**Self-driving disinfection fogging robot: product brief**

**Who and why**
- For hospitals, schools and cleaning contractors that run the robots themselves and pay for repairs.
- It drives through empty rooms, fogs liquid disinfectant over their surfaces, and wipes what settles in its own track.

**Fogging**
- 16 litres of liquid; 2 hours of work on a charge
- Drops below 50 microns; output adjustable from 1 to 4 litres an hour
- Fog leaves at least 1 m above the floor, in four directions
- Wiped track at least 400 mm wide

**Driving**
- 0.7 m/s; ramps of 5 degrees with a full load; door sills of 10 mm
- Stops within 0.4 m, also when power fails, and then stays put on the ramp
- Emergency stop to ISO 13849-1, category 3

**Limits**
- At most 600 mm wide, 750 mm long and 1,300 mm high
- At most 60 kg empty

**Surroundings**
- Indoors, 5 to 35 °C, wet floors, in its own fog
- Water-based disinfectants, including dilute hydrogen peroxide
- A leak must not reach the electrics

**Must fit**
- Our charging dock: two sprung pins of 6 mm, 66 mm apart and 140 mm above the floor, standing 60 mm out from the dock's face; 10 A

**Upkeep**
- One person can wheel a dead robot away without tools.
- The customer's own technician clears a blocked outlet in 10 minutes and changes the battery in an hour, with hand tools.

**Business**
- 200 robots a year
- Build cost at most €9,000; tooling at most €60,000 in all

# The design

**What the load and the ramp ask**

I budget 48 kg for the empty robot, but my tally of the pieces comes nearer 52.5 kg, so I size everything for 68.5 kg with 16 litres aboard. On 5 degrees that pulls back with 68.5 × 9.81 × sin 5° = 59 N. The other hard demands are the 1 m outlet height, fog all round the electrics, and a tooling allowance of €60,000, which rules out large injection moulds.

**Making fog from 24 volts**

Ultrasonic discs make fine drops, but one gives roughly 0.4 litres an hour, so 4 litres would take ten, and a fan besides. I choose air shear: a blower sends air past a small liquid jet. At 12 kPa the air leaves at √(2 × 12,000 / 1.2) = 141 m/s. Each outlet is a 7 mm hole round a 3.5 mm jet, so four pass 141 m/s × 115 mm² = 16 litres a second. That is about 195 W of air power, for which I buy a 350 W blower.

Outlets in the deck would sit at 0.74 m and miss the 1 m demand. So a mast of 65 × 2 mm aluminium tube carries air to four hollow arms, with outlets at 1.13 m. The liquid climbs inside it in four 4 mm tubes. A metering pump gives 10 to 80 mL/min, or 0.6 to 4.8 litres an hour. A trap in the mast's foot catches what runs back, before it reaches the blower.

Head, arms and air caps are nylon powder prints. Their hollow, branching air ways would need several moulds, which 200 a year don't repay.

**Sixteen litres above the electrics**

I would like the liquid lowest. But between base plate and platform there are 126 mm, and 16 litres would need 0.127 m² there. The base plate has 0.184 m², the battery takes 0.054, and the wheels want the rest. So the battery lies low, the electrics stand on the platform, and the tank is above them.

That order needs protection. A vacuum-formed ABS tray runs under the tank, its ports, valve, pump and pressure sensor. Its drain hose drops past the electrics and ends 50 mm above the floor, ahead of the wiper. The tank is rotationally moulded HDPE, stepped so that the blower sits over its low part. Tubes are polyethylene, jets stainless 316, and the seals of pump, valve and tank fittings FKM.

**Turning on the spot, and keeping the wheels down**

Two drive wheels on the centre line of a round base turn the body within its own outline, though bumper and wiper sweep wider; a steered wheel would need room to swing. I buy 24 V hub motors with 170 mm tyres: there is no gearbox or belt for the customer to maintain. On the ramp each needs 29 N × 0.085 m = 2.5 N m for the slope alone; I allow 4 with the castors' rolling and the blade's drag, against 5 rated. At 90 rpm they give 0.8 m/s.

Four castors keep the base level. With fixed axles, the drive wheels would hang about 6 mm clear at the foot of a 5 degree ramp. So each axle is clamped in a milled aluminium carrier that slides on two hard-chromed guides, with 15 mm of droop and 12 mm of rise. Two springs and the unit's own weight press each tyre down with 145 N. On a wet floor, at a friction of 0.5, both tyres grip with 145 N.

Spring-applied brakes of 6 N m in the hubs hold 2 × 6 / 0.085 = 141 N when the supply drops. That would also lock a dead robot in place, so a lever behind the door hoists both wheels 10 mm by cable. Springs (272 N) and wheel units (82 N) ask for 354 N × 16 / 110 = 52 N at the hand, plus cable friction; the robot then rolls on its castors.

**Wiping the track**

A curved rubber blade, 480 mm wide, trails on two arms. A fixed blade would catch on sills, so a 12 V actuator lifts it by 22 degrees. The lip then clears the floor by 61 mm in the middle and 46 mm at its ends. The actuator's 200 N on a 58 mm lever give 11.6 N m, against about 2.3 N m from the weight of tool and arms. Lowered, the tool floats: slots in the levers let it ride up. Two thumb screws free it for a new blade.

**Shells that keep fog out**

Injection moulds for a body 490 mm across would swallow the tooling allowance. Vacuum-formed halves are cheap, but leave an upright seam in the fog. I take rotational moulding: skirt and body are each one HDPE piece with 5 mm walls, and their openings are routed. Foam seals close deck and door, and a clear pane closes the scanner's slot. The chassis is laser-cut plate on turned posts, with slotted aluminium profile above, so it needs drilling jigs but no dies.

**Stops, leads and the order of work**

Each of the two stop buttons opens both channels of a safety relay. It brakes the wheels at once and drops two contactors in series after 0.7 s. A foam bumper runs round the front half of the skirt, and its contact goes straight to the wheel driver. On the nose alone it would leave 44 mm of each flank bare, where only the driver's stall trip, at 140 N, would stop the robot; that can crush someone against a wall. It is 13 mm deep at the flanks, and ends at the axle, because after a touch the driver allows only reverse.

Blower power climbs the right side and most signals the left. Motor leads leave through the hollow axles with slack for the suspension. Leads from the skirt pass under the scanner's beam.

Assembly runs upward: castors, wiper pivot and wheel units on the base plate; battery; platform and electrics; tank, blower and pump panel; mast. Skirt and body are then lowered over the frame, and deck and head close it. Pump, valve and fuse are reached through the door. Jets unscrew from the front with a 4 mm nut driver.

The battery pays for its low place: the body must slide 165 mm up the mast, and the skirt after it, before the pack comes out at the nose. Props must hold both up while hands are under them; how one technician lifts both and sets the props has to be worked out.

**Check against the brief**

- Size: met; 566 wide, 652 long with the wiper down, 1,143 high.
- Mass: met on paper, at 48 kg budgeted and 52.5 tallied; the first robot is to be weighed.
- 16 litres: met; about 16.7 brimful.
- Two hours: not shown; 470 W × 2 h = 940 Wh, and with 8% kept for the way to the dock a new pack gives 1,024 × 0.92 = 942. An ageing pack will fall short. A 50 Ah pack, 1,280 Wh, would do until 80% of its capacity is left, as the robot heads for the dock with 8% of its charge, but only just: 1,280 × 0.8 × 0.92 = 942 Wh, so the 470 W must be measured first; its room and weight have to be worked out.
- Output: met by the pump's range. Drop size: to be tested, above all at 4 litres an hour.
- Outlet height and four directions: met, at 1.13 m.
- Wiped width: met, 480 mm. The blade has no suction, so it pushes a line of liquid along; how dry the track is must be tested.
- Speed and ramp: met on paper, at 0.8 m/s and about 4 of the 5 N m rated; the blade's drag is to be measured.
- Stopping: 0.25 to 0.27 m down a wet 5 degree ramp, plus the brakes' delay; to be tested. Holding there: met, 141 N against 59.
- Sills of 10 mm: missed at a creep. A 60 mm castor needs a push of 1.1 times its load, about 210 N if the front pair carries half of the castors' full load, and wet tyres give 145. Whether a run-up is enough is to be tested. The 50 mm rear pair needs 1.33 × 191 = 255 N. Wheels of 125 mm would do (0.65 × 191 = 124 N) but have no room, as the base plate lies 70 mm up with the battery on it. So the computer takes the sills on its map at 0.2 m/s: over the first 4.9 mm, up and forward alike, the rear pair wants (191 − 145) N × 4.9 mm = 0.23 J more than the tyres give, and the robot brings 0.5 × 68.5 × 0.2² = 1.4 J, less what the knock takes.
- Category 3 stop: designed in; to be verified.
- Leaks: drips from the tank's three low ports, the valve, the pump and their joints are led away. The full-level switch and a stretch of the nozzles' tubes lie above the blower's shelf, which has no drain. But two bends of tube stand about 15 mm outside the tray, and its 7 mm drain under 20 mm of liquid passes only 0.6 × 0.63 m/s × 38 mm², or about 0.9 litres a minute. A split tube there or a split tank can reach the electrics: missed for those cases. Blower and electrics need roofs that shed such leaks to the floor, clear of the battery; room and heat have to be worked out.
- Disinfectants: materials chosen for them; soak tests to follow.
- Own fog, 5 to 35 °C: to be tested. A joint of 1.5 mm stays open between skirt and body, and the chassis is open below, so computer, wheel driver and converter have sealed plugs; they have no fan, and their heat at 35 °C is to be measured. The controller board still lies bare, and needs a sealed case or a coating, and sealed plugs.
- Dock: met in place; contacts 66 mm apart at 140 mm, and the bumper stands only 28 mm ahead of them, against the pins' 60. The 10 A isn't shown: the pack's dock port must be specified for it.
- Wheeling away: met on paper, by one lever without tools.
- Outlet time: to be tested. Battery change: missed until there are props; its hour is doubtful too, and to be tested.
- Cost and tooling: not costed, so neither limit is shown; suppliers' prices are needed before release. Rotational moulding, printed small parts, cut plate and bought hub motors serve them.

Two weak spots remain. The springs leave only 225 N on the castors of the empty robot, so hard braking and backing downhill need trials. And the tail has no bumper: if the robot backs into someone, only the driver's stall trip, at 140 N, stops it. That can crush them against a wall: a second bumper, after whose touch the driver allows only forward travel, has to be worked out round the wiper.

**Open points**

The trial of the run-up at sills holds up the release. The model that follows doesn't have these changes yet:
- Roofs, props, the controller board's protection and the tail's bumper hold up its release too.
- So does the larger pack, as the present one has only 2 Wh to spare when new.

design.py (build123d, millimetres) builds the pieces and their assembly, and ends with product, the parts list, where each made piece names the folder of its shop programs. Its other words: bodies: what moves as one, the first standing still; joins: how the copies of a body hold; joints: a tree, each at 0 in the pose drawn; stops: copies that meet at the end of a range; loops: pins that close a linkage; rolls: how it runs on the floor; springs: their two ends; cables: drawn only; order: each copy with the way it comes from, and how far; show: about six seconds of the product at work; along: threaded on before the wire is fixed; carries: the load of its use; yearly: how many are made in a year; spec: the ratings, loads, sizes and flows of such a product; drives: what moves each axis; tools: tool points with their payload. Part 1 of 5:

FILE: design.py
"""Self-driving ULV disinfection robot: a round differential-drive base, a 16 litre tank, a blower that fogs from four arms, and a trailing squeegee.

It drives along +y (the nose); door and squeegee are at the tail. A bearing is an angle about z, from the tail toward +x.
"""

import math
from functools import cache

from build123d import *


# ---------------------------------------------------------------- shells
WALL = 5  # skirt, body and door
TRIM = 10  # a moulding runs this far past its trimmed edge
EDGE_R = 8
SKIRT_R, SKIRT_Z, SHOULDER_Z, SHOULDER_R = 270, 35, 167, 246
SKIRT_MOUTH_R = 240
NOTCH_Z, NOTCH_HALF_LOW, NOTCH_HALF_TOP, NOTCH_R = 88, 147, 136, 7
POCKET_BEARINGS = (29, -29, 131, -131)
POCKET_W, POCKET_BACK_R, POCKET_Z, POCKET_ROOT, POCKET_RIM, POCKET_INSIDE, POCKET_SCREW_R = 24, 247, 169, 2.5, 5.5, 2.2, 255
BODY_R, BODY_Z, TOP_Z, TAPER = 245, 185, 737, 0.06
BODY_GAP = 1.5  # the body hangs from the top plate, and has this much room to grow above the skirt
LEAN = math.degrees(math.atan(TAPER))
GRIP_Y, GRIP_R, GRIP_Z, GRIP_ROUND, GRIP_UNDER = -48, 203, 654, 18, 50  # the collar's overhang
RIM_W, DECK_T, DECK_GAP, LEDGE_W = 10, 2, 0.5, 20
STRIP_Z, STRIP_H, STRIP_DEEP, STRIP_PROUD, STRIP_FROM, STRIP_CUTTER = 663, 6, 2.5, 1, 70, 63
STRIP_LEAD, DECK_SEAL_T, DECK_SEAL_ROOM = -74, 2, 1.3  # bearing of the strip's lead; the foam seal under the deck
DECK_SEAL_W, RING_GASKET_W = 4, 3  # both of soft closed-cell EPDM, 14 kPa at a quarter squeezed
DECK_TOP = TOP_Z + DECK_SEAL_ROOM
DECK_SEAT_Z, DECK_GROOVE_W = DECK_TOP - DECK_T, 6  # the deck is screwed down on the ledge, and its seal lies in a groove beside that seat
SCAN_Z, SCAN_H, SCAN_HALF, SCAN_CUTTER, SCAN_DEEP = 234, 28, 37, 80, 9  # the scanner's slot at the nose, to the middles of its round ends
PANE_T, GLAZING_WEB, GLAZING_LAP, GLAZING_LIP, GLAZING_GRIP = 2, 3, 3.5, 1.5, 0.3  # its pane, and the rubber H-profile that holds it
SONAR_D, SONAR_BARREL, SONAR_HOLE, SONAR_SEAT_D, SONAR_SEAT, SONAR_PROUD, SONAR_L = 58, 48, 48.4, 58.6, 2.2, 2.5, 24
SIDE_SONAR_BEARING, SIDE_SONAR_Z, DOOR_SONAR_Z = 87, 621, 410
WINDOW_Z, WINDOW_W, WINDOW_H, WINDOW_GAP, LENS_PITCH, LENS_D, WELL_D = 218, 93, 38, 0.5, 30, 14, 22
WINDOW_BOX_W, WINDOW_BOX_H, WINDOW_DEEP, CAMERA_SCREW_PITCH, CAMERA_DEEP = 74, 28, 12, 56, 14
WINDOW_BOSS_D, WINDOW_BOSS_H, WINDOW_EAR_L, WINDOW_SCREW_BEARING = 14, 6, 18, 14
POD_Z, POD_W, POD_H, POD_RIM, POD_T, POD_PILOT, POD_SCREW_BEARING, POD_SCREW_UP = 290, 148, 48, 12, 3, 2, 19.5, 22  # the sensor pod at the nose: its opening and its rim
NOSE_CAMERA_OUT, NOSE_CAMERA_TILT = 14, 20  # it sees from the floor 0.6 m ahead up to the head's height 0.4 m ahead
EYE_X, EYE_LOW, EYE_OUT, EYE_DOWN, EYE_TURN = 66, 12, 5, 40, 32  # the front cliff sensors meet the floor 380 ahead of the castors and outside the tyres
EYE_D, EYE_HEAD, EYE_L, EYE_BOSS, EYE_NUT = 18, 22, 24, 30, 22  # M18 x 1
INTAKE_BEARING, INTAKE_D, INTAKE_FLANGE, INTAKE_T, INTAKE_WALL, INTAKE_SEAL_T, INTAKE_ROOM = -69, 80, 100, 3, 2.5, 6, 4.2  # the blower's intake behind the left side
INTAKE_WEB, INTAKE_FOOT_DEEP, INTAKE_FOOT, INTAKE_PITCH = 8, 76, (20, 44, 9), 30  # its leg on the blower's shelf
FILTER_SEAT, FILTER_L, FUNNEL_DEEP, GRILLE_T, GRILLE_SLOT, GRILLE_PITCH, GRILLE_EAR, GRILLE_SCREW_BEARING = 28, 15, 38, 3, 6, 9, 14, 15.5
BUMPER_Z, BUMPER_H, BUMPER_T, BUMPER_FROM = 104, 22, 13, 90  # it ends at the axle, as its touch leaves the driver only reverse
BUMPER_NOSE_T, BUMPER_TAPER_BEARING, BUMPER_TAPER_OUT = 32, 131, 6  # its foam deepens toward the nose
BUMPER_SCREWS, BUMPER_LEAD = (93, 130, 165, 195, 230, 267), 157  # bearings of its screws and lead
RAIL_T, RAIL_H, RAIL_FROM, RAIL_NUT_D, RAIL_NUT_H = 1, 14, 91.5, 9, 3  # its rail, a thin strip with a nut at each screw
CONTACT_BEARINGS, CONTACT_Z, CONTACT_D, CONTACT_H, CONTACT_STEM = (173, 187), 140, 24, 6, 20
RING_LUG_T, RING_LUG_L = 0.8, 24
SOCKET_BEARING, SOCKET_D, SOCKET_HOLE, SOCKET_L, SOCKET_NUT = 149, 20, 20.5, 20, 24  # the socket for a wired charger, M20 x 1

# ---------------------------------------------------------------- door
DOOR_Z, DOOR_H, DOOR_HALF_LOW, DOOR_HALF_TOP, DOOR_R, DOOR_GAP = 397, 298, 134, 123, 18, 1.5
REBATE_DEEP, REBATE_ROOT = 17, 4  # the door lies in a moulded rebate
REBATE_RIM, REBATE_INSIDE = 3, 2  # the mould rounds the rebate's rim, and the powder the crease behind it
DOORWAY_HINGE, DOORWAY_LATCH, DOORWAY_END, DOORWAY_R = 47, 34, 20, 14  # the ledge round the doorway: at the hinges, at the catch, above and below
DOOR_SEAL_W, DOOR_SEAL_H, DOOR_SEAL_EDGE = 12, 15, 0.5
DOOR_BLOCK, DOOR_BLOCK_PITCH, DOOR_BLOCK_SAG = (16, 40, 6), 24, 0.2  # blocks cemented behind the door carry all that is screwed to it
HINGE_BEARING, HINGE_ZS, HINGE_H, KNUCKLE_D, KNUCKLE_H, HINGE_PIN, HINGE_OUT = 32, (302, 492), 22, 7, 10, 3, 2
HINGE_NOTCH_W, HINGE_NOTCH_H, HINGE_NOTCH_R, DOOR_SWING = 7.5, 28, 3.2, 110
LEAF_T, LEAF_X, LEAF_Z, LEAF_TILT, CRANK_T = 2.5, 16, 7.75, 4, 3  # the moving leaves behind the door
FOOT_W, FOOT_L, FOOT_PITCH = 14, 42, 32  # the feet of the fixed leaves and the catch on the ledge
HINGE_GRIP = 0.02  # the friction hinge's eye is this much tighter than its pin
CATCH_Z, CATCH_W, STRIKE_T, STRIKE_GLUE = 400, 11, 1.5, 0.1
FINGER_X, FINGER_Z, FINGER_R, FINGER_BLEND = -110, 465, 36, 20  # the rebate bulges here, so that fingers reach behind the door's edge
STAY_BEARING, STAY_Z, STAY_EYE_H, STAY_PANEL_XY, STAY_LOW = -17, 480, 9, (-125, 35), 310  # the wire that holds the open door
PANEL_Z, PANEL_W, PANEL_H, PANEL_R, PANEL_PROUD, PANEL_GAP = 322, 120, 88, 12, 0.8, 0.4
PANEL_SKIN, PANEL_FLANGE, PANEL_FLANGE_T, PANEL_SEAT, PANEL_EAR_BEARING, PANEL_EAR_Z, PANEL_RISER, RISER_GAP = 3.5, 5, 3, 5.4, 19, 312, 7, 2.5
SCREEN_UP, SCREEN_W, SCREEN_H, SCREEN_BACK, SCREEN_PITCH = 20, 46, 38, 9, 66
BUTTON_Z, BUTTON_BEARING, BUTTON_D, BUTTON_HEAD, BUTTON_SEAT, SWITCH_PANEL = 302, 8.5, 19, 22, 0.3, 3
BUTTON_CAP, BUTTON_DEEP, BUTTON_TRAVEL, RING_NUT_H, SCREEN_BOARD_T = 17, 26, 2.5, 4, 1.6
DOOR_STOP = dict(d=16, collar=20, collar_h=5, head=25, head_h=12, crown=4, rise=25, travel=4, deep=28)

# ---------------------------------------------------------------- deck, mast and head
DECK_SCREW_BEARINGS, TAIL_SCREW_BEARING = (72, -72, 150, -150), 38
DECK_STOP_Y, CUP_D, CUP_H, CUP_PCD = -171, 74, 2.5, 61
CUP_BODY, CUP_BORE = 38, 30
CUP_DEEP = 9
DECK_STOP = dict(d=22, collar=29.5, collar_h=6, head=42, head_h=9, crown=2, rise=26, travel=5, deep=38, flutes=16)
FILLER_Y, CAP_L, CAP_W, CAP_CORNER, CAP_H, CAP_ROOF, CAP_RIDGE, CAP_LIFT, CAP_BORE_H = 163, 68, 54, 13, 17, 14, (38, 12), 3.5, 14
CAP_WALL, CAP_DRAFT, CAP_SEAT_D, CAP_CORE_D, CAP_SLEEVE_D = 2, 1, 44, 45.3, 51.5
NECK_D, NECK_PITCH, NECK_BORE, NECK_SPIGOT, NECK_THREAD, NECK_HOLE = 48, 2, 38, 43, 14, 50  # M48 x 2
NECK_GROMMET, NECK_GRIP, NECK_SCALLOP = 54, 47, 62  # the grommet that seals the neck in the deck
MAST_D, MAST_WALL, HEAD_Z = 65, 2, 1073
MAST_SOCKET, SET_SCREW_L, DOG_D, DOG_L, DOG_HOLE = 6, 16, 2.5, 2, 2.6  # the mast stands in the head, and the collar's dog points in the mast
MAST_TOP = HEAD_Z + MAST_SOCKET
MAST_Z, FLANGE_D, FLANGE_T, FLANGE_PCD = 680, 110, 6, 90
MAST_PORT_Z, MAST_PORT, MAST_PORT_BEARINGS = 706, 8, (-36, -12, 12, 36, -60)  # four nozzle tubes and the trap's drain
TRAP_FLOOR, TRAP_WALL, TRAP_OFF, TRAP_PIPE, TRAP_LIP, TRAP_WINDOW, TRAP_ROOF = 20, 2, 8, 32, 45, (18, 14), (40, 8)  # the water trap in the mast's foot
MAST_RING_D, MAST_RING_PROUD, MAST_RING_FLANGE, MAST_PLAY = 77, 3, 89, 0.3
O_RING_BORE, O_RING_CORD, O_GROOVE_Z, O_GROOVE_W, O_GROOVE_D = 64, 2, 5, 2.7, 68.2  # the ring's seal on the mast
COLLAR_D, COLLAR_H, COLLAR_PCD, SET_SCREW_BEARINGS = 94, 8, 76, (60, 180, 300)
GASKET_T, GASKET_ROOM = 1.5, 1.2
HEAD_WALL, HEAD_FOOT_D, HEAD_FOOT_H, HEAD_BORE, HEAD_EDGE = 2.5, 90, 11, 60, 5
WING_ROWS = ((0, 64, 8, 37), (21, 61, 9, 40), (61, 21, 17, 51))  # along y: station, half width, underside and top over the mast
BAR_ROWS = ((0, 23, 8, 55), (63, 23, 9, 55), (66, 21, 15, 54), (81, 21, 20, 54))  # along x
HEAD_ROWS = (WING_ROWS, BAR_ROWS)
SPIGOT_L, SPIGOT_WALL, GLUE_GAP = 8, 1.85, 0.15  # the arms are glued onto spigots of the hub
TIP_R, TIP_Z, TIP_TILT, TIP_W, TIP_H, TIP_CAP, TIP_SOCKET = 156, 58, 15, 27, 25, 6, 8
TIP_BORE, TIP_PLAY, TIP_FLOOR, TIP_GASKET_T, TIP_GASKET_ROOM, TIP_SCREW_XY, TIP_PILOT = 19, 0.2, 2, 2, 1.4, (9.6, 8.6), 1.7  # each air cap comes off with two screws
AIR_BORE, AIR_ORIFICE, AIR_HUB, AIR_HUB_L, SWIRL = 16, 7, 10, 6, 25
JET_D, JET_L, JET_BORE, JET_DRILLED, JET_ORIFICE = 3.5, 6, 1.2, 9, 0.4
JET_THREAD, JET_FLATS, JET_HEXAGON_D, JET_HEXAGON_H, RELIEF_D, RELIEF_W = 4.5, 4, 4.5, 2.5, 2.3, 1
HOLDER_D, HOLDER_COLLAR, HOLDER_L = 6, 8, 10  # the nozzle's insert
FITTING_L, FITTING_THREAD, FITTING_TAPPED, TUBE_IN = 16.7, 6, 7.5, 10  # push-in fittings

# ---------------------------------------------------------------- chassis
BASE_R, BASE_Z, BASE_T, LOBE_R, LOBE_W = 242, 70, 4, 259, 50
BASE_TOP = BASE_Z + BASE_T
PLATFORM_R, PLATFORM_Z, PLATFORM_T = 232, 200, 4
PLATFORM_TAIL = -224  # a flat on its rim clears the rear camera's port, which hangs with the body
PLATFORM_TOP = PLATFORM_Z + PLATFORM_T
POST_D, POST_L, POST_THREAD = 16, PLATFORM_Z - BASE_TOP, 15
POST_XY = [(s * x, y) for x, y in ((125, 140), (125, -140), (60, -210)) for s in (1, -1)]
WHEEL_D, WHEEL_W, TRACK, HUB_D = 170, 50, 394, 136
HUB_W, STATOR_D, STATOR_W, HUB_BEARING = 46, 118, 22, (16, 35, 9)
STATOR_WEB, BRAKE_D, BRAKE_W = 3, 84, 17
AXLE_Z, AXLE_D, AXLE_FLAT, AXLE_END, AXLE_BORE = WHEEL_D / 2, 16, 7, 135, 8
GUIDE_X, GUIDE_Y, GUIDE_D, DROOP, BUMP = 152, 46, 12, 15, 12  # at the foot of a 10 degree ramp the floor falls 13 under the drive wheels
GUIDE_SEAT, GUIDE_SPIGOT, GUIDE_SPIGOT_L = 9, 8.97, 3.5  # the seats in both plates are reamed H7
GUIDE_XY = [(s * GUIDE_X, t * GUIDE_Y) for s in (1, -1) for t in (1, -1)]
BALL_BUSH_D, BALL_BUSH_L = 21, 57
CARRIER_T, CARRIER_L, CARRIER_H, CARRIER_UP, CARRIER_GUIDE_HOLE, CARRIER_WINDOW, CARRIER_THREAD = 28, 122, 64, 4, 13, (44, 18), 13
CARRIER_STEP, CARRIER_RAMP = 3, 12
CARRIER_Z = AXLE_Z + CARRIER_UP
CLAMP_L, CLAMP_H, CLAMP_GAP, CLAMP_PITCH = 44, 18, 1, 30
# Each spring presses with 52 N, and each tyre with 145 N. That leaves 225 N of the empty robot on its castors, which keep it level as it brakes and climbs.
SPRING_D, SPRING_WIRE, SPRING_COILS, SPRING_FREE, SPRING_L = 20, 1.8, 11, 79, PLATFORM_Z - CARRIER_Z - CARRIER_H
BUFFER_D, BUFFER_T, BUMP_D, BUMP_H = 24, CARRIER_Z + CARRIER_STEP - DROOP - BASE_TOP, 20, SPRING_L - BUMP
TREAD_GROOVES, TREAD_GROOVE = (-9, 9), 3
HOIST_Y, TERMINAL_H, ADJUSTER_H = -23, 12, 16  # a Bowden cable can hoist each carrier
CASTOR_XY = [(s * x, y) for x, y in ((163, -131), (114, 164)) for s in (1, -1)]
REAR_CASTOR = dict(d=50, width=48, tread=16.5, trail=19, high=61)
FRONT_CASTOR = dict(d=60, width=54, tread=18.5, trail=22, high=BASE_Z)
CASTORS = 2 * [REAR_CASTOR] + 2 * [FRONT_CASTOR]
CASTOR_COLLAR, CASTOR_STEM, CASTOR_STEM_L = 3, 10, 15
CASTOR_BOSS_D, CASTOR_SPIGOT, CASTOR_BOSS_L = 24, 16, BASE_TOP - REAR_CASTOR["high"]
BRACKET_T, BRACKET_W, BRACKET_IN, BRACKET_LEG, BRACKET_OUT, BRACKET_SCREW_R, BRACKET_PITCH = 4, 34, 202, 229, 261, 212, 18
BATTERY_W, BATTERY_L, BATTERY_H, BATTERY_Y = 200, 270, 118, 50
POWER_X, POWER_UP, POWER_SOCKET, POWER_SHROUD, POWER_PLUG_L, POWER_PITCH, POWER_GRIP = 85, 76, (17, 36, 10), 2, 20, 18, 0.1  # the battery's touch-proof socket, on its tail face
CHARGE_X, CHARGE_Y, DATA_Y, CHARGE_WINDOW, RIM_NOTCH = 88, 170, 152, (30, 46), (26, 24)  # the battery's sockets are plugged from above, through the platform
GUARD_T, GUARD_W, GUARD_FOOT, GUARD_TAB_L, GUARD_TAB_H, GUARD_PITCH = 1.5, 150, 22, 80, 34, 110
GUARD_ROOM, GUARD_PAD, GUARD_PAD_GRID, GUARD_PAD_DOWN = 3.5, (76, 24, 5), (116, 160), 17  # room at each side of the pack and over it, taken up by foam
GUARD_SCREW_XY = [(s * GUARD_PITCH / 2, BATTERY_Y + t * (BATTERY_L / 2 + GUARD_ROOM + GUARD_FOOT - 8)) for s in (1, -1) for t in (1, -1)]
CLIFF_R, CLIFF_SCREW_R, CLIFF_EYES, CLIFF_PITCH = 254, 228, 48, 30
WAY_XY, WAY_D, WAY_BORE = [(120, 6), (-120, 6), (-85, -137)], 30, 24  # grommets in the platform

# ---------------------------------------------------------------- squeegee, in its working position about its pivot
PIVOT_Y, PIVOT_Z, MOP_LIFT = -190, 48, 22
SHAFT_D, SHAFT_BAR, SHAFT_HALF, SHAFT_SQUARE, SHAFT_SEAT = 15.95, 16, 127, 12, 24
BLOCK_X, BLOCK_T, BLOCK_L, BLOCK_LOW, BLOCK_PITCH, BLOCK_THREAD, BUSH_D, BUSH_L = 125.5, 18, 42, 14, 28, 10, 18, 12
ARM_T, ARM_TOP, ARM_FLANGE, ARM_FLANGE_FROM, ARM_END = 4, 12, 34, 98, 160
ARM_OUTLINE = ((16, -20), (16, 15), (-44, 18), (-76, ARM_TOP - 2 * ARM_T), (-ARM_END, ARM_TOP - 2 * ARM_T), (-ARM_END, -6), (-146, -20))
ARM_EYE_YZ, ARM_EYE_D = (-134, -7), 9
ROD_D, ROD_YZ = 12, (-112, -13)
BLADE_R, BLADE_BACK, BLADE_HALF, BLADE_T, BLADE_H = 720, 154, 240, 2, 25
BAR_W, BAR_H, BAR_TOP = 20, 15, 26 - PIVOT_Z
CLAMP_STRIP_T, CLAMP_STRIP_H, BLADE_SCREWS, BLADE_SCREW_Z = 1.5, 12, 9, 20 - PIVOT_Z
SLEEVE_X, SLEEVE_D, STEADY_W, STEADY_T, STEADY_PITCH = 149, 14, 44, 3, 26
SLEEVE_L, SLEEVE_THREAD = ARM_TOP - ARM_T - BAR_TOP, 11.5
MOP_CENTRE_Y, BAR_R = BLADE_R - BLADE_BACK, BLADE_R - BLADE_T - BAR_W / 2
MOP_HALF_ANGLE = math.degrees(math.asin(BLADE_HALF / BLADE_R))
LEVER_L, LEVER_RISE, LEVER_ROOT, LEVER_T, LEVER_FLOAT, PIN_D, PIN_HOLE = 60, 8, 14, 3, 10, 6, 6.4
LEVER_GAP, SPACER_D, SPACER_L = 39, 12, 9  # the levers pass on both sides of the actuator's nose
ACTUATOR_Y, ACTUATOR_Z, ACTUATOR_SHUT, ACTUATOR_ROD, ACTUATOR_TUBE, ACTUATOR_OFF = -131, 188.5, 130, 20, 33, 38
LUG_SIDE, LUG_T, LUG_L, LUG_SCREW_X, LUG_PITCH = 20, 3, 30, 13, 18

# ---------------------------------------------------------------- upper frame and fogger
PROFILE, PROFILE_LIP, PROFILE_CORE, FRAME_X, FRAME_Y = 20, 1.6, 4.2, 150, 115
FRAME_XY = [(s * FRAME_X, t * FRAME_Y) for s in (1, -1) for t in (1, -1)]
TOP_PLATE_R, TOP_PLATE_T, TOP_PLATE_TAIL = 200, 6, -135
TOP_PLATE_Z = TOP_Z - WALL - TOP_PLATE_T
FRAME_L = TOP_PLATE_Z - PLATFORM_TOP
SHELF_T, SHELF_BEND, SHELF_RAIL_H, SHELF_SCREW_UP, SHELF_HALF_L, SHELF_NOSE = 3, 4, 30, 19, 103, 202
TANK_SHELF_Z, BLOWER_SHELF_Z, BLOWER_SHELF_NOSE = 312, 480, 66  # their upper faces
TRAY_WALL, TRAY_H, TRAY_DRAFT, TRAY_PLAY, TRAY_NOSE_R = 2.65, 20, 5, 1, 60
TRAY_TAIL, TRAY_TAIL_HALF, TRAY_WAIST_R = -178, 110, 8  # the tray runs on under the tank's ports, the valve and the pump
GUTTER_XY, GUTTER_D, GUTTER_L, GUTTER_HOLE, GUTTER_END_Z = (-56, -152), 12, 20, 18, 50  # its drain hose runs straight down to the floor
TANK_WALL, TANK_R, TANK_HALF, TANK_TAIL, TANK_STEP_Y, TANK_EDGE = 4, 202, 130, -100, 72, 14
TANK_Z, TANK_STEP_Z, TANK_TOP = TANK_SHELF_Z + TRAY_WALL, 473, 700
OUTLET_XZ, LEVEL_XZ, DRAIN_XZ, FULL_XZ = (-95, 352), (-20, 352), (60, 352), (-85, 672)
G12, G12_PITCH, BOSS_D, BOSS_FLANGE, BOSS_OUT, BOSS_IN = 20.955, 1.814, 28, 33, 4, 14  # G1/2 ports
PORT_THREAD, PORT_HEXAGON, PORT_TAIL = 16, 6, 16
PAD_L, PAD_W, PAD_T = 180, 40, 6
BLOWER_D, BLOWER_W, BLOWER_X, BLOWER_FOOT, BLOWER_PITCH, MOUNT_H = 136, 50, 48, 75, (110, 70), 15
BLOWER_Z = BLOWER_SHELF_Z + MOUNT_H + BLOWER_FOOT
HOSE_BORE, HOSE_WALL, HOSE_Z, HOSE_L, HOSE_CUFF, INLET_D, INLET_L = 38, 3, 640, 60, 20, 50, 20
DUCT_WALL, DUCT_BEND, DUCT_Y, DUCT_STRAIGHT = 2, 40, -92, 82
PUMP_PANEL_Z, PUMP_PANEL_H, PUMP_PANEL_T, PUMP_PANEL_PITCH, TUBE_OUT = 430, 90, 3, 60, 22
CLINCH_HOLE = 5.4  # M4 clinch nuts
WET_PORT_Y, WET_HALF, WET_W, WET_PITCH, WET_SOCKET, WET_BARB, MOTOR_D, MOTOR_L = 12, 14, 36, 48, 12, 12, 80, 40
WET_UNITS = {"Valve": (-68, 26, 22), "Pump": (4, 34, 42), "Pressure sensor": (76, 18, 24)}  # x on the pump panel; diameter and height of coil, motor or cell
UPPER_ROW, DISTRIBUTOR_X, DISTRIBUTOR_UP, DISTRIBUTOR_L, DISTRIBUTOR_H, DISTRIBUTOR_PITCH = 35, 68, 32, 46, 16, 11
HOIST_X, HOIST_UP, HOIST_PITCH, HOIST_D, HOIST_BACK, HOIST_FRONT, HOIST_DRUM, HOIST_ARM, HOIST_SWING, HOIST_STOP_L = -34, 45, 24, 44, 23, 36, 16, 110, 90, 30  # the lever that hoists both drive wheels

# ---------------------------------------------------------------- electrics on the platform
EAR_T, EAR_W, PLUG_H = 3, 14, 12
UNITS = {  # x, y, turn, screws apart, width, height
    "Scanner": (0, 182, 0, 92, 78, 20), "Computer": (-72, 80, 0, 118, 100, 42), "Wheel driver": (72, 80, 0, 118, 97, 31), "Converter": (48, 0, 0, 70, 54, 24),
    "Contactor": (112, -60, 90, 58, 40, 46), "Fuse holder": (75, -120, 0, 64, 24, 18), "Main switch": (66, -163, 0, 62, 44, 30), "Minus bar": (192, 0, 90, 84, 22, 12),
    "Radio": (-197, 0, 90, 84, 40, 20), "Inertial unit": (-62, -178, 0, 50, 24, 12), "Safety relay": (13, -88, 90, 84, 32, 40),
}
FIRST_CONTACTOR_XY = (62, -66)  # a second one of the same kind lies in series ahead of it
SOCKETS = {  # on top of each unit
    "Scanner": {"data": (-32, -33)},
    "Computer": {"supply": (40, -40), "board": (20, -40), "camera": (0, -40), "inertial": (-20, -40), "radio": (-40, -40), "driver": (40, 40), "scanner": (0, 40), "nose camera": (-20, 40), "battery": (-40, 40)},
    "Wheel driver": {"plus": (10, -38), "minus": (30, -38), "data": (-40, -38), "stop": (-20, -38), "right motor": (40, 38), "left motor": (-30, 38), "bumper": (10, 38)},
    "Converter": {"plus": (18, -18), "minus": (18, 18), "board": (-18, -18), "computer": (-18, 18)},
    "Contactor": {"in": (-14, 0), "out": (14, -10), "coil": (14, 10)},
    "Safety relay": {"supply": (-24, 8), "reset": (-8, 8), "enable": (8, 8), "driver": (24, 8), "door stop": (-24, -8), "deck stop": (-8, -8), "second coil": (8, -8), "first coil": (24, -8)},
    "Fuse holder": {"in": (18, 0), "out": (-18, 0)},
    "Main switch": {"in": (-17, -15), "out": (17, -15), "converter": (17, 15)},
    "Minus bar": {"battery": (-25, 0), "converter": (-8, 0), "blower": (8, 0), "driver": (25, 0)},
    "Radio": {"data": (-22, 0)},
    "Inertial unit": {"data": (0, 0)},
}
BOARD_XY, BOARD_L, BOARD_W, BOARD_T, STANDOFF_H = (-70, -65), 130, 95, 1.6, 10
BOARD_HOLES = [(x, y) for x in (-60, 0, 60) for y in (-42.5, 42.5)]
BOARD_Z = PLATFORM_TOP + STANDOFF_H
PLUGS = {  # middle of each keyed socket on the controller board
    "supply": (57, 22), "contactor": (57, 5), "safety": (57, -14),
    "pump": (-49, -41), "valve": (-38, -41), "pressure": (-26, -41), "level": (-14, -41), "door switch": (12, -41), "actuator": (24, -41), "door panel": (42, -41),
    "left sonar": (-58, -25), "right sonar": (-58, -8), "light": (-58, 8), "blower": (-58, 22),
    "left cliff": (-47, 41), "right cliff": (-33, 41), "tail cliff": (-19, 41), "full": (14, 41), "usb": (32, 27),
}

CLEAR = {3: 3.4, 4: 4.5, 5: 5.5, 6: 6.6}  # clearance holes
PITCH = {3: 0.5, 4: 0.7, 5: 0.8, 6: 1.0, 10: 1.5}
SINK = 2.24  # ISO 10642 head over its thread
INSERT_D, INSERT_L = {3: 4, 4: 5}, {3: 5, 4: 6}  # heat-set inserts
TAIL_INSERT_L = 3
FLANGED, KNURL_GRIP = {3: (4, 8), 4: (5.6, 10)}, 0.15  # hole and flange of the inserts that go through the body's wall from inside; their knurl's oversize
CONE = 0.3  # a drill's point, in diameters
UP, DOWN = (Align.CENTER, Align.CENTER, Align.MIN), (Align.CENTER, Align.CENTER, Align.MAX)
CUT = Mode.SUBTRACT
FLIP = Rot(180, 0, 0)


# ================================================================ places
def sin(a):
    return math.sin(math.radians(a))


def cos(a):
    return math.cos(math.radians(a))


def body_r(z):
    return BODY_R - (z - BODY_Z) * TAPER


def sag(r, half):
    return r - math.sqrt(r**2 - half**2)


def bearing(angle, r, z=0):
    """At that bearing and radius, with -y pointing outward."""
    return Rot(0, 0, angle) * Pos(0, -r, z)


def on_wall(angle, z):
    """On the body's cone, with z pointing outward and y up the slope."""
    return bearing(angle, body_r(z), z) * Rot(90 - LEAN, 0, 0)


def level_on_wall(angle, z):
    """On the body's cone, with z pointing outward and y straight up."""
    return bearing(angle, body_r(z), z) * Rot(90, 0, 0)


def inside_wall(angle, z):
    """Where a block or boss lies on the wall's inside; z points inward."""
    return on_wall(angle, z) * Pos(0, 0, -WALL - DOOR_BLOCK_SAG) * FLIP


def on_ledge(angle, z):
    """On the floor of the door's rebate, with z pointing outward."""
    return on_wall(angle, z) * Pos(0, 0, -REBATE_DEEP)


def wall_grid(angle, z, half_angle, up):
    return [on_wall(angle + s * half_angle, z + t * up) for s in (1, -1) for t in (1, -1)]


def on_skirt(angle, z):
    return bearing(angle, SKIRT_R, z) * Rot(90, 0, 0)


def on_arc(angle, r, z):
    """On the squeegee's arc, with z pointing backward."""
    return Pos(0, MOP_CENTRE_Y) * bearing(angle, r, z) * Rot(90, 0, 0)


def on_bar(x):
    """On the top of the squeegee's bar."""
    return Pos(x, MOP_CENTRE_Y - math.sqrt(BAR_R**2 - x**2), BAR_TOP)


def each(places, *offsets):
    return [place * offset for place in places for offset in offsets]


def lifted(places, z):
    return each(places, Pos(0, 0, z))


def under(places, z=0):
    """The same places for what is put on from the far side, z away."""
    return each(places, Pos(0, 0, z) * FLIP)


def at_z(points, z):
    return [Pos(x, y, z) for x, y in points]


def pair(pitch, z=0):
    return [Pos(s * pitch / 2, 0, z) for s in (1, -1)]


def column(pitch, z=0):
    return [Pos(0, s * pitch / 2, z) for s in (1, -1)]


def grid(dx, dy, z=0):
    return [Pos(s * dx / 2, t * dy / 2, z) for s in (1, -1) for t in (1, -1)]


def ring(pcd, angles, z=0):
    return [bearing(a, pcd / 2, z) for a in angles]


DIAGONALS = (45, 135, 225, 315)
SIDES = [Rot(0, 0, 0), Rot(0, 0, 180)]
DOOR_AT = on_wall(0, DOOR_Z)
PANEL_AT = on_wall(0, PANEL_Z)
WINDOW_AT = level_on_wall(0, WINDOW_Z)
POD_AT = level_on_wall(180, POD_Z)
POD_CAMERA = Pos(0, 0, NOSE_CAMERA_OUT) * Rot(-NOSE_CAMERA_TILT, 0, 0)
POD_EYES = [Pos(s * EYE_X, -EYE_LOW, EYE_OUT) * Rot(0, s * EYE_TURN, 0) * Rot(EYE_DOWN, 0, 0) for s in (-1, 1)]
EYES_AT = each([POD_AT], *POD_EYES)
INTAKE_AT = level_on_wall(INTAKE_BEARING, BLOWER_Z)
HINGES_AT = [on_wall(HINGE_BEARING, z) * Pos(0, 0, HINGE_OUT) for z in HINGE_ZS]
LEAF_SEAT = Pos(-LEAF_X, 0, -LEAF_Z) * Rot(0, -LEAF_TILT, 0) * FLIP  # the door's block, seen from the hinge pin; z points inward
CATCH_AT = on_ledge(-HINGE_BEARING, CATCH_Z)
SONARS_AT = [on_wall(SIDE_SONAR_BEARING, SIDE_SONAR_Z), on_wall(-SIDE_SONAR_BEARING, SIDE_SONAR_Z), on_wall(0, DOOR_SONAR_Z)]
SWITCHES_AT = [on_wall(s * BUTTON_BEARING, BUTTON_Z) * Pos(0, 0, BUTTON_SEAT) for s in (-1, 0, 1)]
PANEL_BLOCKS = [inside_wall(s * PANEL_EAR_BEARING, PANEL_EAR_Z) for s in (1, -1)]
WINDOW_BOSSES = [inside_wall(s * WINDOW_SCREW_BEARING, WINDOW_Z) for s in (1, -1)]
WINDOW_SEATS = lifted(WINDOW_BOSSES, WINDOW_BOSS_H)
POD_SEATS = wall_grid(180, POD_Z, POD_SCREW_BEARING, POD_SCREW_UP)
GRILLE_SEATS = [on_wall(INTAKE_BEARING + s * GRILLE_SCREW_BEARING, BLOWER_Z) for s in (1, -1)]
INTAKE_FOOT_AT = Pos(0, BLOWER_SHELF_Z - BLOWER_Z, -INTAKE_FOOT_DEEP) * Rot(90, 0, 0)  # its z points down
INTAKE_SEATS = each([INTAKE_AT * INTAKE_FOOT_AT], *pair(INTAKE_PITCH))
LEDGE_SEATS = each([*[on_ledge(HINGE_BEARING, z) for z in HINGE_ZS], CATCH_AT], *column(FOOT_PITCH))
BODY_SEATS = POD_SEATS + GRILLE_SEATS
DOOR_BLOCKS = each(HINGES_AT, LEAF_SEAT) + PANEL_BLOCKS + [inside_wall(STAY_BEARING, STAY_Z)]
STAY_AT = DOOR_BLOCKS[-1] * Pos(0, 0, DOOR_BLOCK[2])
DOOR_SEATS = each(DOOR_BLOCKS, *column(DOOR_BLOCK_PITCH, DOOR_BLOCK[2]))
DECK_R, DECK_TAIL_R = round(body_r(TOP_Z)) - RIM_W, GRIP_R - RIM_W
DECK_SCREWS = [bearing(a, DECK_R - LEDGE_W / 2) for a in DECK_SCREW_BEARINGS]
TAIL_SCREWS = [Pos(0, GRIP_Y) * bearing(s * TAIL_SCREW_BEARING, DECK_TAIL_R - LEDGE_W / 2) for s in (1, -1)]
CUP_AT = Pos(0, DECK_STOP_Y, DECK_TOP)
CUP_SCREWS = ring(CUP_PCD, (0, 120, 240))
NECK_TOP = TOP_Z + CAP_LIFT + CAP_BORE_H
HEAD_AT = Pos(0, 0, HEAD_Z)
DOGS_AT = each([HEAD_AT], *each(ring(MAST_D, SET_SCREW_BEARINGS, -COLLAR_H / 2), Rot(90, 0, 0)))
TIPS = [bearing(a, TIP_R, TIP_Z) * Rot(90 - TIP_TILT, 0, 0) for a in (0, 90, 180, 270)]
TIP_SCREWS = [Rot(0, 0, turn) * Pos(*TIP_SCREW_XY) for turn in (0, 180)]
WHEELS_AT = each(SIDES, Pos(TRACK / 2, 0, AXLE_Z) * Rot(0, 90, 0))
CARRIERS_AT = each(SIDES, Pos(GUIDE_X, 0, CARRIER_Z))
TERMINALS_AT = each(CARRIERS_AT, Pos(0, HOIST_Y, CARRIER_H))
ADJUSTERS_AT = lifted(TERMINALS_AT, SPRING_L + PLATFORM_T)
CASTORS_AT = [Pos(x, y, castor["high"]) * Rot(0, 0, -90) for (x, y), castor in zip(CASTOR_XY, CASTORS)]
CASTOR_BOSSES_AT = CASTORS_AT[:2] + under(CASTORS_AT[2:], CASTOR_BOSS_L)
BRACKETS_AT = [Rot(0, 0, a) for a in POCKET_BEARINGS]
BRACKET_HOLES = each([Pos(0, -BRACKET_SCREW_R)], *pair(BRACKET_PITCH))
CLIFF_AT = bearing(0, CLIFF_SCREW_R, BASE_TOP)
CLIFF_HOLES = each([CLIFF_AT], *pair(CLIFF_PITCH))
BATTERY_AT = Pos(0, BATTERY_Y, BASE_TOP)
POWER_AT = Pos(POWER_X, -BATTERY_L / 2, POWER_UP) * Rot(90, 0, 0)
GUARD_PADS = under(each(grid(*GUARD_PAD_GRID), Rot(0, 0, 90)), BATTERY_H + GUARD_ROOM)
GUARD_PADS += [bearing(a, (BATTERY_W if a % 180 else BATTERY_L) / 2 + GUARD_ROOM, BATTERY_H - GUARD_PAD_DOWN) * Rot(-90, 0, 0) for a in (0, 90, 180, 270)]
MOP_AT = Pos(0, PIVOT_Y, PIVOT_Z) * Rot(-MOP_LIFT, 0, 0)
BLOCKS_AT = each([Pos(0, PIVOT_Y, PIVOT_Z)], *each(SIDES, Pos(BLOCK_X, 0, 0)))
BLOCK_HOLES = [Pos(-BLOCK_T / 2, s * BLOCK_PITCH / 2, BASE_Z - PIVOT_Z) for s in (1, -1)]
BLADE_SCREW_ANGLES = [(MOP_HALF_ANGLE - 1.2) * (2 * k / (BLADE_SCREWS - 1) - 1) for k in range(BLADE_SCREWS)]
STEADY_HOLES = [on_bar(s * STEADY_PITCH / 2) for s in (1, -1)]
SLEEVES = [on_bar(s * SLEEVE_X) for s in (1, -1)]
LEVER_EYE = (LEVER_L * cos(LEVER_RISE), LEVER_L * sin(LEVER_RISE))
ROD_EYE = (MOP_AT * Pos(0, *LEVER_EYE)).position
ACTUATOR_EYE = Vector(0, ACTUATOR_Y, ACTUATOR_Z)
ACTUATOR_WAY = (ROD_EYE - ACTUATOR_EYE).normalized()
ACTUATOR_AT = Plane(ACTUATOR_EYE, Vector(1, 0, 0).cross(ACTUATOR_WAY), ACTUATOR_WAY).location
ACTUATOR_OUT = (ROD_EYE - ACTUATOR_EYE).length - ACTUATOR_SHUT
LIFT_STROKE = (ROD_EYE - ACTUATOR_EYE).length - math.hypot(PIVOT_Y + LEVER_EYE[0] - ACTUATOR_Y, PIVOT_Z + LEVER_EYE[1] - ACTUATOR_Z)
PIN_GRIP = LEVER_GAP + 2 * LEVER_T
PINS_AT = [Pos(eye) * Pos(-PIN_GRIP / 2, 0, 0) * Rot(0, -90, 0) for eye in (ROD_EYE, ACTUATOR_EYE)]
LUGS_AT = each([Pos(0, ACTUATOR_Y, PLATFORM_Z) * FLIP], *each(SIDES, Pos(LEVER_GAP / 2, 0, 0)))
LUG_HOLES = [Pos(LUG_SCREW_X, s * LUG_PITCH / 2) for s in (1, -1)]
UNIT_AT = {name: Pos(x, y, PLATFORM_TOP) * Rot(0, 0, turn) for name, (x, y, turn, *_) in UNITS.items()}
CONTACTORS_AT = [Pos(*FIRST_CONTACTOR_XY, PLATFORM_TOP) * Rot(0, 0, UNITS["Contactor"][2]), UNIT_AT["Contactor"]]
UNIT_HOLES = [place * hole for name, place in [*UNIT_AT.items(), ("Contactor", CONTACTORS_AT[0])] for hole in pair(UNITS[name][3])]
BOARD_AT = Pos(*BOARD_XY, BOARD_Z)
PLATFORM_M3 = each([BOARD_AT], *at_z(BOARD_HOLES, 0))
PLATFORM_M4 = UNIT_HOLES + each(BRACKETS_AT, *BRACKET_HOLES) + each(LUGS_AT, *LUG_HOLES)
FRAME_FACE = FRAME_X + PROFILE / 2
RAIL_HOLES = [side * Pos(FRAME_FACE, s * FRAME_Y, SHELF_SCREW_UP) * Rot(0, 90, 0) for side in SIDES for s in (1, -1)]
PUMP_PANEL_AT = Pos(0, -FRAME_Y - PROFILE / 2, PUMP_PANEL_Z) * Rot(90, 0, 0)
WET_AT = {name: PUMP_PANEL_AT * Pos(x, 0, PUMP_PANEL_T) for name, (x, *_) in WET_UNITS.items()}
DISTRIBUTOR_AT = PUMP_PANEL_AT * Pos(DISTRIBUTOR_X, UPPER_ROW, PUMP_PANEL_T)
HOIST_AT = PUMP_PANEL_AT * Pos(HOIST_X, UPPER_ROW + HOIST_UP, PUMP_PANEL_T)
WET_HOLES = each([*[Pos(x, 0) for x, *_ in WET_UNITS.values()], Pos(DISTRIBUTOR_X, UPPER_ROW)], *pair(WET_PITCH)) + each([Pos(HOIST_X, UPPER_ROW)], *pair(HOIST_PITCH))
SLOT_SEATS = each([Pos(0, 0, TANK_SHELF_Z), Pos(0, 0, BLOWER_SHELF_Z)], *RAIL_HOLES) + each([PUMP_PANEL_AT], *each(grid(2 * FRAME_X, PUMP_PANEL_PITCH), Rot(0, 0, 90)))
TANK_PORTS = [Pos(x, y, z) * Rot(90, 0, 0) for (x, z), y in zip((OUTLET_XZ, LEVEL_XZ, DRAIN_XZ, FULL_XZ), 3 * [TANK_TAIL] + [TANK_STEP_Y])]
OUTLET_AT, LEVEL_AT, DRAIN_AT, FULL_AT = each(TANK_PORTS, Pos(0, 0, BOSS_OUT))
GUTTER_AT = Pos(*GUTTER_XY, TANK_SHELF_Z) * FLIP
BLOWER_AT = Pos(BLOWER_X, 0, BLOWER_Z) * Rot(90, 0, 0)
MOUNTS = each([Pos(BLOWER_X, 0)], *grid(*BLOWER_PITCH))
MAST_PORTS = each(ring(MAST_D, MAST_PORT_BEARINGS, MAST_PORT_Z), Rot(90, 0, 0))
MAST_RING_AT = Pos(0, 0, TOP_Z - WALL)
CHARGE_SOCKET_AT = on_skirt(SOCKET_BEARING, CONTACT_Z)
STRIKE_AT = CATCH_AT * Pos(0, 0, REBATE_DEEP - WALL - STRIKE_GLUE) * FLIP
SCREEN_AT = PANEL_AT * Pos(0, SCREEN_UP, -SCREEN_BACK)
CAMERAS_AT = lifted([WINDOW_AT, POD_AT * POD_CAMERA], -WINDOW_DEEP)
DECK_STOP_AT = CUP_AT * Pos(0, 0, -CUP_DEEP)
HOLDERS_AT = lifted(each([HEAD_AT], *TIPS), -TIP_CAP - TIP_SOCKET)
ARM_ENDS = each([MOP_AT], *[Pos(s * (SHAFT_HALF + ARM_T), 0, 0) * Rot(0, 90 * s, 0) for s in (1, -1)])
SONAR_NUTS_AT = [place * Pos(0, 0, -WALL - sag(body_r(place.position.Z) - WALL, SONAR_D / 2)) * FLIP for place in SONARS_AT]


# ================================================================ features that many pieces share
def disc(d, z0, z1, mode=Mode.ADD):
    """A cylinder about z, from z0 to z1."""
    with Locations((0, 0, min(z0, z1))):
        Cylinder(d / 2, abs(z1 - z0), align=UP, mode=mode)


def block(length, width, z0, z1, x=0, y=0, mode=Mode.ADD):
    with Locations((x, y, min(z0, z1))):
        Box(length, width, abs(z1 - z0), align=UP, mode=mode)


def hexagon(flats, z0, z1, mode=Mode.ADD):
    with BuildPart(mode=Mode.PRIVATE) as prism:
        with BuildSketch(Plane.XY.offset(z0)):
            RegularPolygon(flats / 2, 6, major_radius=False)
        extrude(amount=z1 - z0)
    add(prism.part, mode=mode)


def turned(*points):
    """A solid of revolution about z from its half section (r, z)."""
    with BuildPart() as solid:
        with BuildSketch(Plane.XZ):
            Polygon(*points, align=None)
        revolve(axis=Axis.Z)
    return solid.part


def put(tool, places=(Location(),), mode=Mode.ADD):
    with Locations(*places):
        add(tool, mode=mode)


@cache
def drilled(d, depth):
    """A blind hole down from z = 0, with the drill's point."""
    return turned((0, 0), (0, -depth - CONE * d), (d / 2, -depth), (d / 2, 0))


@cache
def tapped(d, depth):
    """A blind thread down from z = 0; its core hole goes two pitches further."""
    core, end = (d - PITCH[d]) / 2, depth + 2 * PITCH[d]
    return turned((0, 0), (0, -end - 2 * CONE * core), (core, -end), (core, -depth), (d / 2, -depth), (d / 2, 0))


@cache
def sunk(d, depth):
    """A countersunk clearance hole down from z = 0."""
    head, hole = SINK * d / 2, CLEAR[d] / 2
    return turned((0, 0), (0, -depth), (hole, -depth), (hole, hole - head), (head, 0))


def holes(d, places):
    """Round holes in the open sketch."""
    with Locations(*[(p.position.X, p.position.Y) for p in places]):
        Circle(d / 2, mode=CUT)


def bent(t, *points, inside=None):
    """The section of a sheet of thickness t along a centre line; its inside radii are t unless given."""
    with BuildSketch() as section:
        with BuildLine():
            FilletPolyline(*points, radius=(inside or t) + t / 2)
        trace(line_width=t)
    return section.sketch


def arc_band(r0, r1, z0, z1, half_angle):
    """A curved strip about z, centred on the tail."""
    with BuildPart() as band:
        with BuildSketch(Plane.XZ.rotated((0, 0, -90 - half_angle))):
            Polygon((r0, z0), (r1, z0), (r1, z1), (r0, z1), align=None)
        revolve(axis=Axis.Z, revolution_arc=2 * half_angle)
    return band.part


@cache
def cone_layer(outer, inner, z0=BODY_Z, z1=SIDE_SONAR_Z):
    """The layer between two depths under the body's cone, with its seam at the nose."""
    return Rot(0, 0, 90) * turned(*[(body_r(z) - depth / cos(LEAN), z) for depth, z in ((outer, z0), (outer, z1), (inner, z1), (inner, z0))])


def spindle(d, length, thread, depth, edge=0.5):
    """A round bar on z = 0 with a tapped hole in each end."""
    with BuildPart() as bar:
        Cylinder(d / 2, length, align=UP)
        chamfer(bar.edges().filter_by(GeomType.CIRCLE), edge)
        put(tapped(thread, depth), [Pos(0, 0, length), FLIP], CUT)
    return bar.part


# ================================================================ shells
@cache
def skirt_form(inset):
    """The closed moulding of the skirt, or with an inset the room inside it."""
    with BuildPart() as dimple:
        Box(POCKET_W + 2 * inset, 60, 60, align=(Align.CENTER, Align.MAX, Align.MIN))
        fillet(dimple.edges(), POCKET_ROOT + inset)
    with BuildPart() as form:
        with BuildSketch(Plane.XZ) as profile:
            half = [(SKIRT_R, SKIRT_Z - TRIM), (SKIRT_R, SHOULDER_Z), (SHOULDER_R, BODY_Z)]
            Polygon(*half, *[(-r, z) for r, z in half[::-1]], align=None)
            fillet(profile.vertices(), EDGE_R)
            if inset:
                offset(amount=-inset)
            split(bisect_by=Plane.YZ)
        revolve(axis=Axis.Z)
        put(dimple.part, [bearing(a, POCKET_BACK_R - inset, POCKET_Z - inset) for a in POCKET_BEARINGS], CUT)
        fillet(form.edges(Select.NEW), POCKET_INSIDE if inset else POCKET_RIM)
    return form.part


def notch_outline():
    """The notch for the squeegee's arms, seen from the tail; it runs on below the skirt."""
    low = NOTCH_HALF_LOW + (NOTCH_HALF_LOW - NOTCH_HALF_TOP) * 2 * TRIM / (NOTCH_Z - SKIRT_Z)
    with BuildSketch() as notch:
        Polygon((-low, SKIRT_Z - 2 * TRIM), (low, SKIRT_Z - 2 * TRIM), (NOTCH_HALF_TOP, NOTCH_Z), (-NOTCH_HALF_TOP, NOTCH_Z), align=None)
        fillet(notch.vertices(), NOTCH_R)
    return notch.sketch


SKIRT_HOLES = [(on_skirt(a, BUMPER_Z), CLEAR[4]) for a in (*BUMPER_SCREWS, BUMPER_LEAD)] + [(on_skirt(a, CONTACT_Z), CLEAR[6]) for a in CONTACT_BEARINGS]
SKIRT_HOLES += [(bearing(a, POCKET_SCREW_R, POCKET_Z), CLEAR[4]) for a in POCKET_BEARINGS] + [(CHARGE_SOCKET_AT, SOCKET_HOLE)]

def make_skirt():
    with BuildPart() as skirt:
        add(skirt_form(0))
        add(skirt_form(WALL), mode=CUT)
        disc(3 * SKIRT_R, 0, SKIRT_Z, CUT)
        disc(2 * SKIRT_MOUTH_R, BODY_Z - WALL - 1, BODY_Z + 1, CUT)
        extrude(Plane.XZ * notch_outline(), amount=2 * SKIRT_R, mode=CUT)
        for place, d in SKIRT_HOLES:
            with Locations(place):
                disc(d, 1, -WALL - 1, CUT)
    return skirt.part


@cache
def body_form(inset):
    """The closed moulding of the body with its collar and the door's rebate, or with an inset the room inside it."""
    with BuildPart() as rebate:
        add(cone_layer(-REBATE_DEEP, REBATE_DEEP + inset))
        extrude(DOOR_AT * Pos(0, 0, 2 * REBATE_DEEP) * rebate_outline(inset), amount=-BODY_R / 2, mode=Mode.INTERSECT)
        fillet(rebate.faces().filter_by(GeomType.CONE).sort_by(Axis.Y)[-1].edges(), REBATE_ROOT + inset)
    with BuildPart() as form:
        with BuildSketch(Plane.XZ.rotated((0, 0, 90))) as profile:
            half = [(body_r(z), z) for z in (BODY_Z - TRIM, TOP_Z)]
            Polygon(*half, *[(-r, z) for r, z in half[::-1]], align=None)
            fillet(profile.vertices(), EDGE_R)
            if inset:
                offset(amount=-inset)
            split(bisect_by=Plane.YZ)
        revolve(axis=Axis.Z)
        add(rebate.part, mode=CUT)
        fillet(form.edges(Select.NEW), REBATE_INSIDE if inset else REBATE_RIM)
        with BuildSketch(Plane.YZ.shift_origin((0, GRIP_Y, 0))) as grip:
            half = [(GRIP_R - GRIP_UNDER, GRIP_Z - GRIP_UNDER), (GRIP_R, GRIP_Z), (GRIP_R, TOP_Z)]
            Polygon(*half, *[(-r, z) for r, z in half[::-1]], align=None)
            fillet(grip.vertices().group_by(Axis.Y)[1], GRIP_ROUND)
            fillet(grip.vertices().group_by(Axis.Y)[-1], EDGE_R)
            if inset:
                offset(amount=-inset)
            split(bisect_by=Plane.YZ)
        revolve(axis=Axis((0, GRIP_Y, 0), (0, 0, 1)))
    return form.part


def deck_outline(grow=0):
    with BuildSketch() as outline:
        Circle(DECK_R + grow)
        with Locations((0, GRIP_Y)):
            Circle(DECK_TAIL_R + grow)
    return outline.sketch


def hatch_outline():
    """The opening inside the ledge that carries the deck."""
    with BuildSketch() as outline:
        add(deck_outline(-LEDGE_W))
        with Locations((0, FILLER_Y)):
            Circle(NECK_SCALLOP / 2)
    return outline.sketch


def door_outline(inset=0):
    with BuildSketch() as outline:
        low, top, h = DOOR_HALF_LOW - inset, DOOR_HALF_TOP - inset, DOOR_H / 2 - inset
        Polygon((-low, -h), (low, -h), (top, h), (-top, h), align=None)
        fillet(outline.vertices(), DOOR_R - inset)
    return outline.sketch


def window_outline(grow=0):
    with BuildSketch() as outline:
        SlotOverall(WINDOW_W + 2 * grow, WINDOW_H + 2 * grow)
    return outline.sketch


def rebate_outline(grow=0):
    """The door's rebate with the recess for the hand, as the door sees it."""
    centre = FINGER_X, FINGER_Z - DOOR_Z
    with BuildSketch() as outline:
        add(door_outline(-grow))
        with Locations(centre):
            Circle(FINGER_R + grow)
        fillet([v for v in outline.vertices() if abs(math.dist((v.X, v.Y), centre) - FINGER_R - grow) < 0.01], FINGER_BLEND - grow)
    return outline.sketch


def doorway_outline(grow=0):
    """The opening in the rebate's floor."""
    with BuildSketch() as outline:
        h = DOOR_H / 2 - DOORWAY_END + grow
        half = [((DOOR_HALF_LOW + DOOR_HALF_TOP) / 2 - (DOOR_HALF_LOW - DOOR_HALF_TOP) * y / DOOR_H + grow, y) for y in (-h, h)]
        Polygon(*[(x - DOORWAY_HINGE, y) for x, y in half], *[(DOORWAY_LATCH - x, y) for x, y in half[::-1]], align=None)
        fillet(outline.vertices(), DOORWAY_R + grow)
    return outline.sketch


def pod_outline(grow=0):
    with BuildSketch() as outline:
        RectangleRounded(POD_W + 2 * grow, POD_H + 2 * grow, POD_RIM + grow)
    return outline.sketch


def disc_cut(floor_r, cutter, z, height, start):
    """What a disc cutter takes as it runs round the nose, from the bearing start to its mirror image."""
    with BuildPart() as cut:
        with BuildSketch(Plane.XY.offset(z)):
            SlotArc(CenterArc((0, 0), floor_r + cutter / 2, start - 90, 360 - 2 * start), cutter)
        extrude(amount=height / 2, both=True)
    return cut.part


def scan_slot(grow=0):
    """The scanner's slot as a wedge through the wall, drawn about the tail."""
    r, half = body_r(SCAN_Z), SCAN_H / 2 + grow
    with BuildPart() as slot:
        add(arc_band(r - 3 * WALL, r + 2 * WALL, SCAN_Z - half, SCAN_Z + half, SCAN_HALF))
        with Locations(*[level_on_wall(s * SCAN_HALF, SCAN_Z) for s in (1, -1)]):
            disc(2 * half, 2 * WALL, -3 * WALL)
    return slot.part


def sonar_seat():
    """The bore and the flat seat of a round port."""
    seat, hole = SONAR_SEAT_D / 2, SONAR_HOLE / 2
    return turned((0, 2), (0, -2 * WALL), (hole, -2 * WALL), (hole, -SONAR_SEAT), (seat, -SONAR_SEAT), (seat, 2))


BODY_HOLES = [(place, FLANGED[d][0]) for d, places in ((3, BODY_SEATS), (4, LEDGE_SEATS)) for place in places]
BODY_HOLES += [(on_wall(STRIP_LEAD, STRIP_Z), CLEAR[4]), (CATCH_AT, CLEAR[3])]  # for the leads of light strip and door switch


def make_body():
    with BuildPart() as body:
        add(body_form(0))
        add(body_form(WALL), mode=CUT)
        disc(3 * BODY_R, 0, BODY_Z + BODY_GAP, CUT)
        extrude(Plane.XY.offset(DECK_SEAT_Z) * deck_outline(DECK_GAP), amount=DECK_T, mode=CUT)
        with BuildSketch(Plane.XY.offset(DECK_SEAT_Z)):
            add(deck_outline(DECK_GAP))
            add(deck_outline(DECK_GAP - DECK_GROOVE_W), mode=CUT)
        extrude(amount=-DECK_SEAL_ROOM, mode=CUT)
        extrude(Plane.XY.offset(TOP_Z) * hatch_outline(), amount=-2 * WALL, mode=CUT)
        extrude(DOOR_AT * doorway_outline(), amount=-80, mode=CUT)
        extrude(DOOR_AT * Pos(0, (WINDOW_Z - DOOR_Z) / cos(LEAN), 5) * window_outline(WINDOW_GAP), amount=-30, mode=CUT)
        extrude(POD_AT * Pos(0, 0, 5) * pod_outline(), amount=-30, mode=CUT)
        with Locations(INTAKE_AT):
            disc(INTAKE_D + 0.6, 5, -20, CUT)
        add(disc_cut(body_r(STRIP_Z) - STRIP_DEEP, STRIP_CUTTER, STRIP_Z, STRIP_H, STRIP_FROM), mode=CUT)
        put(scan_slot(), [SIDES[1]], CUT)
        put(sonar_seat(), SONARS_AT[:2], CUT)
        for places, d in ((DECK_SCREWS, CLEAR[4]), (TAIL_SCREWS, INSERT_D[3])):
            with Locations(*places):
                disc(d, TOP_Z - WALL - 1, TOP_Z, CUT)
        for place, d in BODY_HOLES:
            with Locations(place):
                disc(d, 1, -WALL - 1, CUT)
    return body.part


PANE_R = body_r(SCAN_Z) - (WALL + PANE_T) / 2


def make_scanner_pane():
    """Shuts the scanner's slot against the fog"""
    with BuildPart() as pane:
        add(arc_band(PANE_R, PANE_R + PANE_T, SCAN_Z - SCAN_H, SCAN_Z + SCAN_H, 2 * SCAN_HALF))
        add(scan_slot(-GLAZING_WEB), mode=Mode.INTERSECT)
    return pane.part


@cache
def make_window_boss():
    """Spin-welded to the inside of the body, for an insert"""
    return make_ring(INSERT_D[3], WINDOW_BOSS_D, 0, WINDOW_BOSS_H)


def in_door(place):
    return DOOR_AT.inverse() * place


def panel_outline(grow=0):
    with BuildSketch() as outline:
        RectangleRounded(PANEL_W + 2 * grow, PANEL_H + 2 * grow, PANEL_R + grow)
    return outline.sketch


def hinge_notches():
    """The notches for the knuckles; they run on past the door's edge."""
    with BuildSketch() as notches:
        with Locations(*[(p.position.X - HINGE_NOTCH_W, p.position.Y) for p in map(in_door, HINGES_AT)]):
            RectangleRounded(3 * HINGE_NOTCH_W, HINGE_NOTCH_H, HINGE_NOTCH_R, align=(Align.MIN, Align.CENTER))
    return notches.sketch


def make_door():
    with BuildPart() as door:
        add(in_door(cone_layer(0, WALL)))
        extrude(Pos(0, 0, 5) * door_outline(DOOR_GAP), amount=-80, mode=Mode.INTERSECT)
        extrude(hinge_notches(), amount=-80, mode=CUT)
        extrude(in_door(PANEL_AT) * Pos(0, 0, 5) * panel_outline(PANEL_GAP), amount=-30, mode=CUT)
        put(sonar_seat(), [in_door(SONARS_AT[2])], CUT)
    return door.part


@cache
def make_door_block():
    """Solvent-cemented behind the door, for two inserts"""
    with BuildPart() as bar:
        with BuildSketch():
            RectangleRounded(*DOOR_BLOCK[:2], 2)
            holes(INSERT_D[4], column(DOOR_BLOCK_PITCH))
        extrude(amount=DOOR_BLOCK[2])
    return bar.part


def wall_patch(own, outer, inner, outline):
    """What an outline cuts from a layer of the body's cone, as the place own at the tail sees it."""
    with BuildPart() as patch:
        add(own.inverse() * cone_layer(outer, inner, z1=TOP_Z))
        extrude(Pos(0, 0, 40) * outline, amount=-140, mode=Mode.INTERSECT)
    return patch.part


def round_outline(d):
    with BuildSketch() as outline:
        Circle(d / 2)
    return outline.sketch
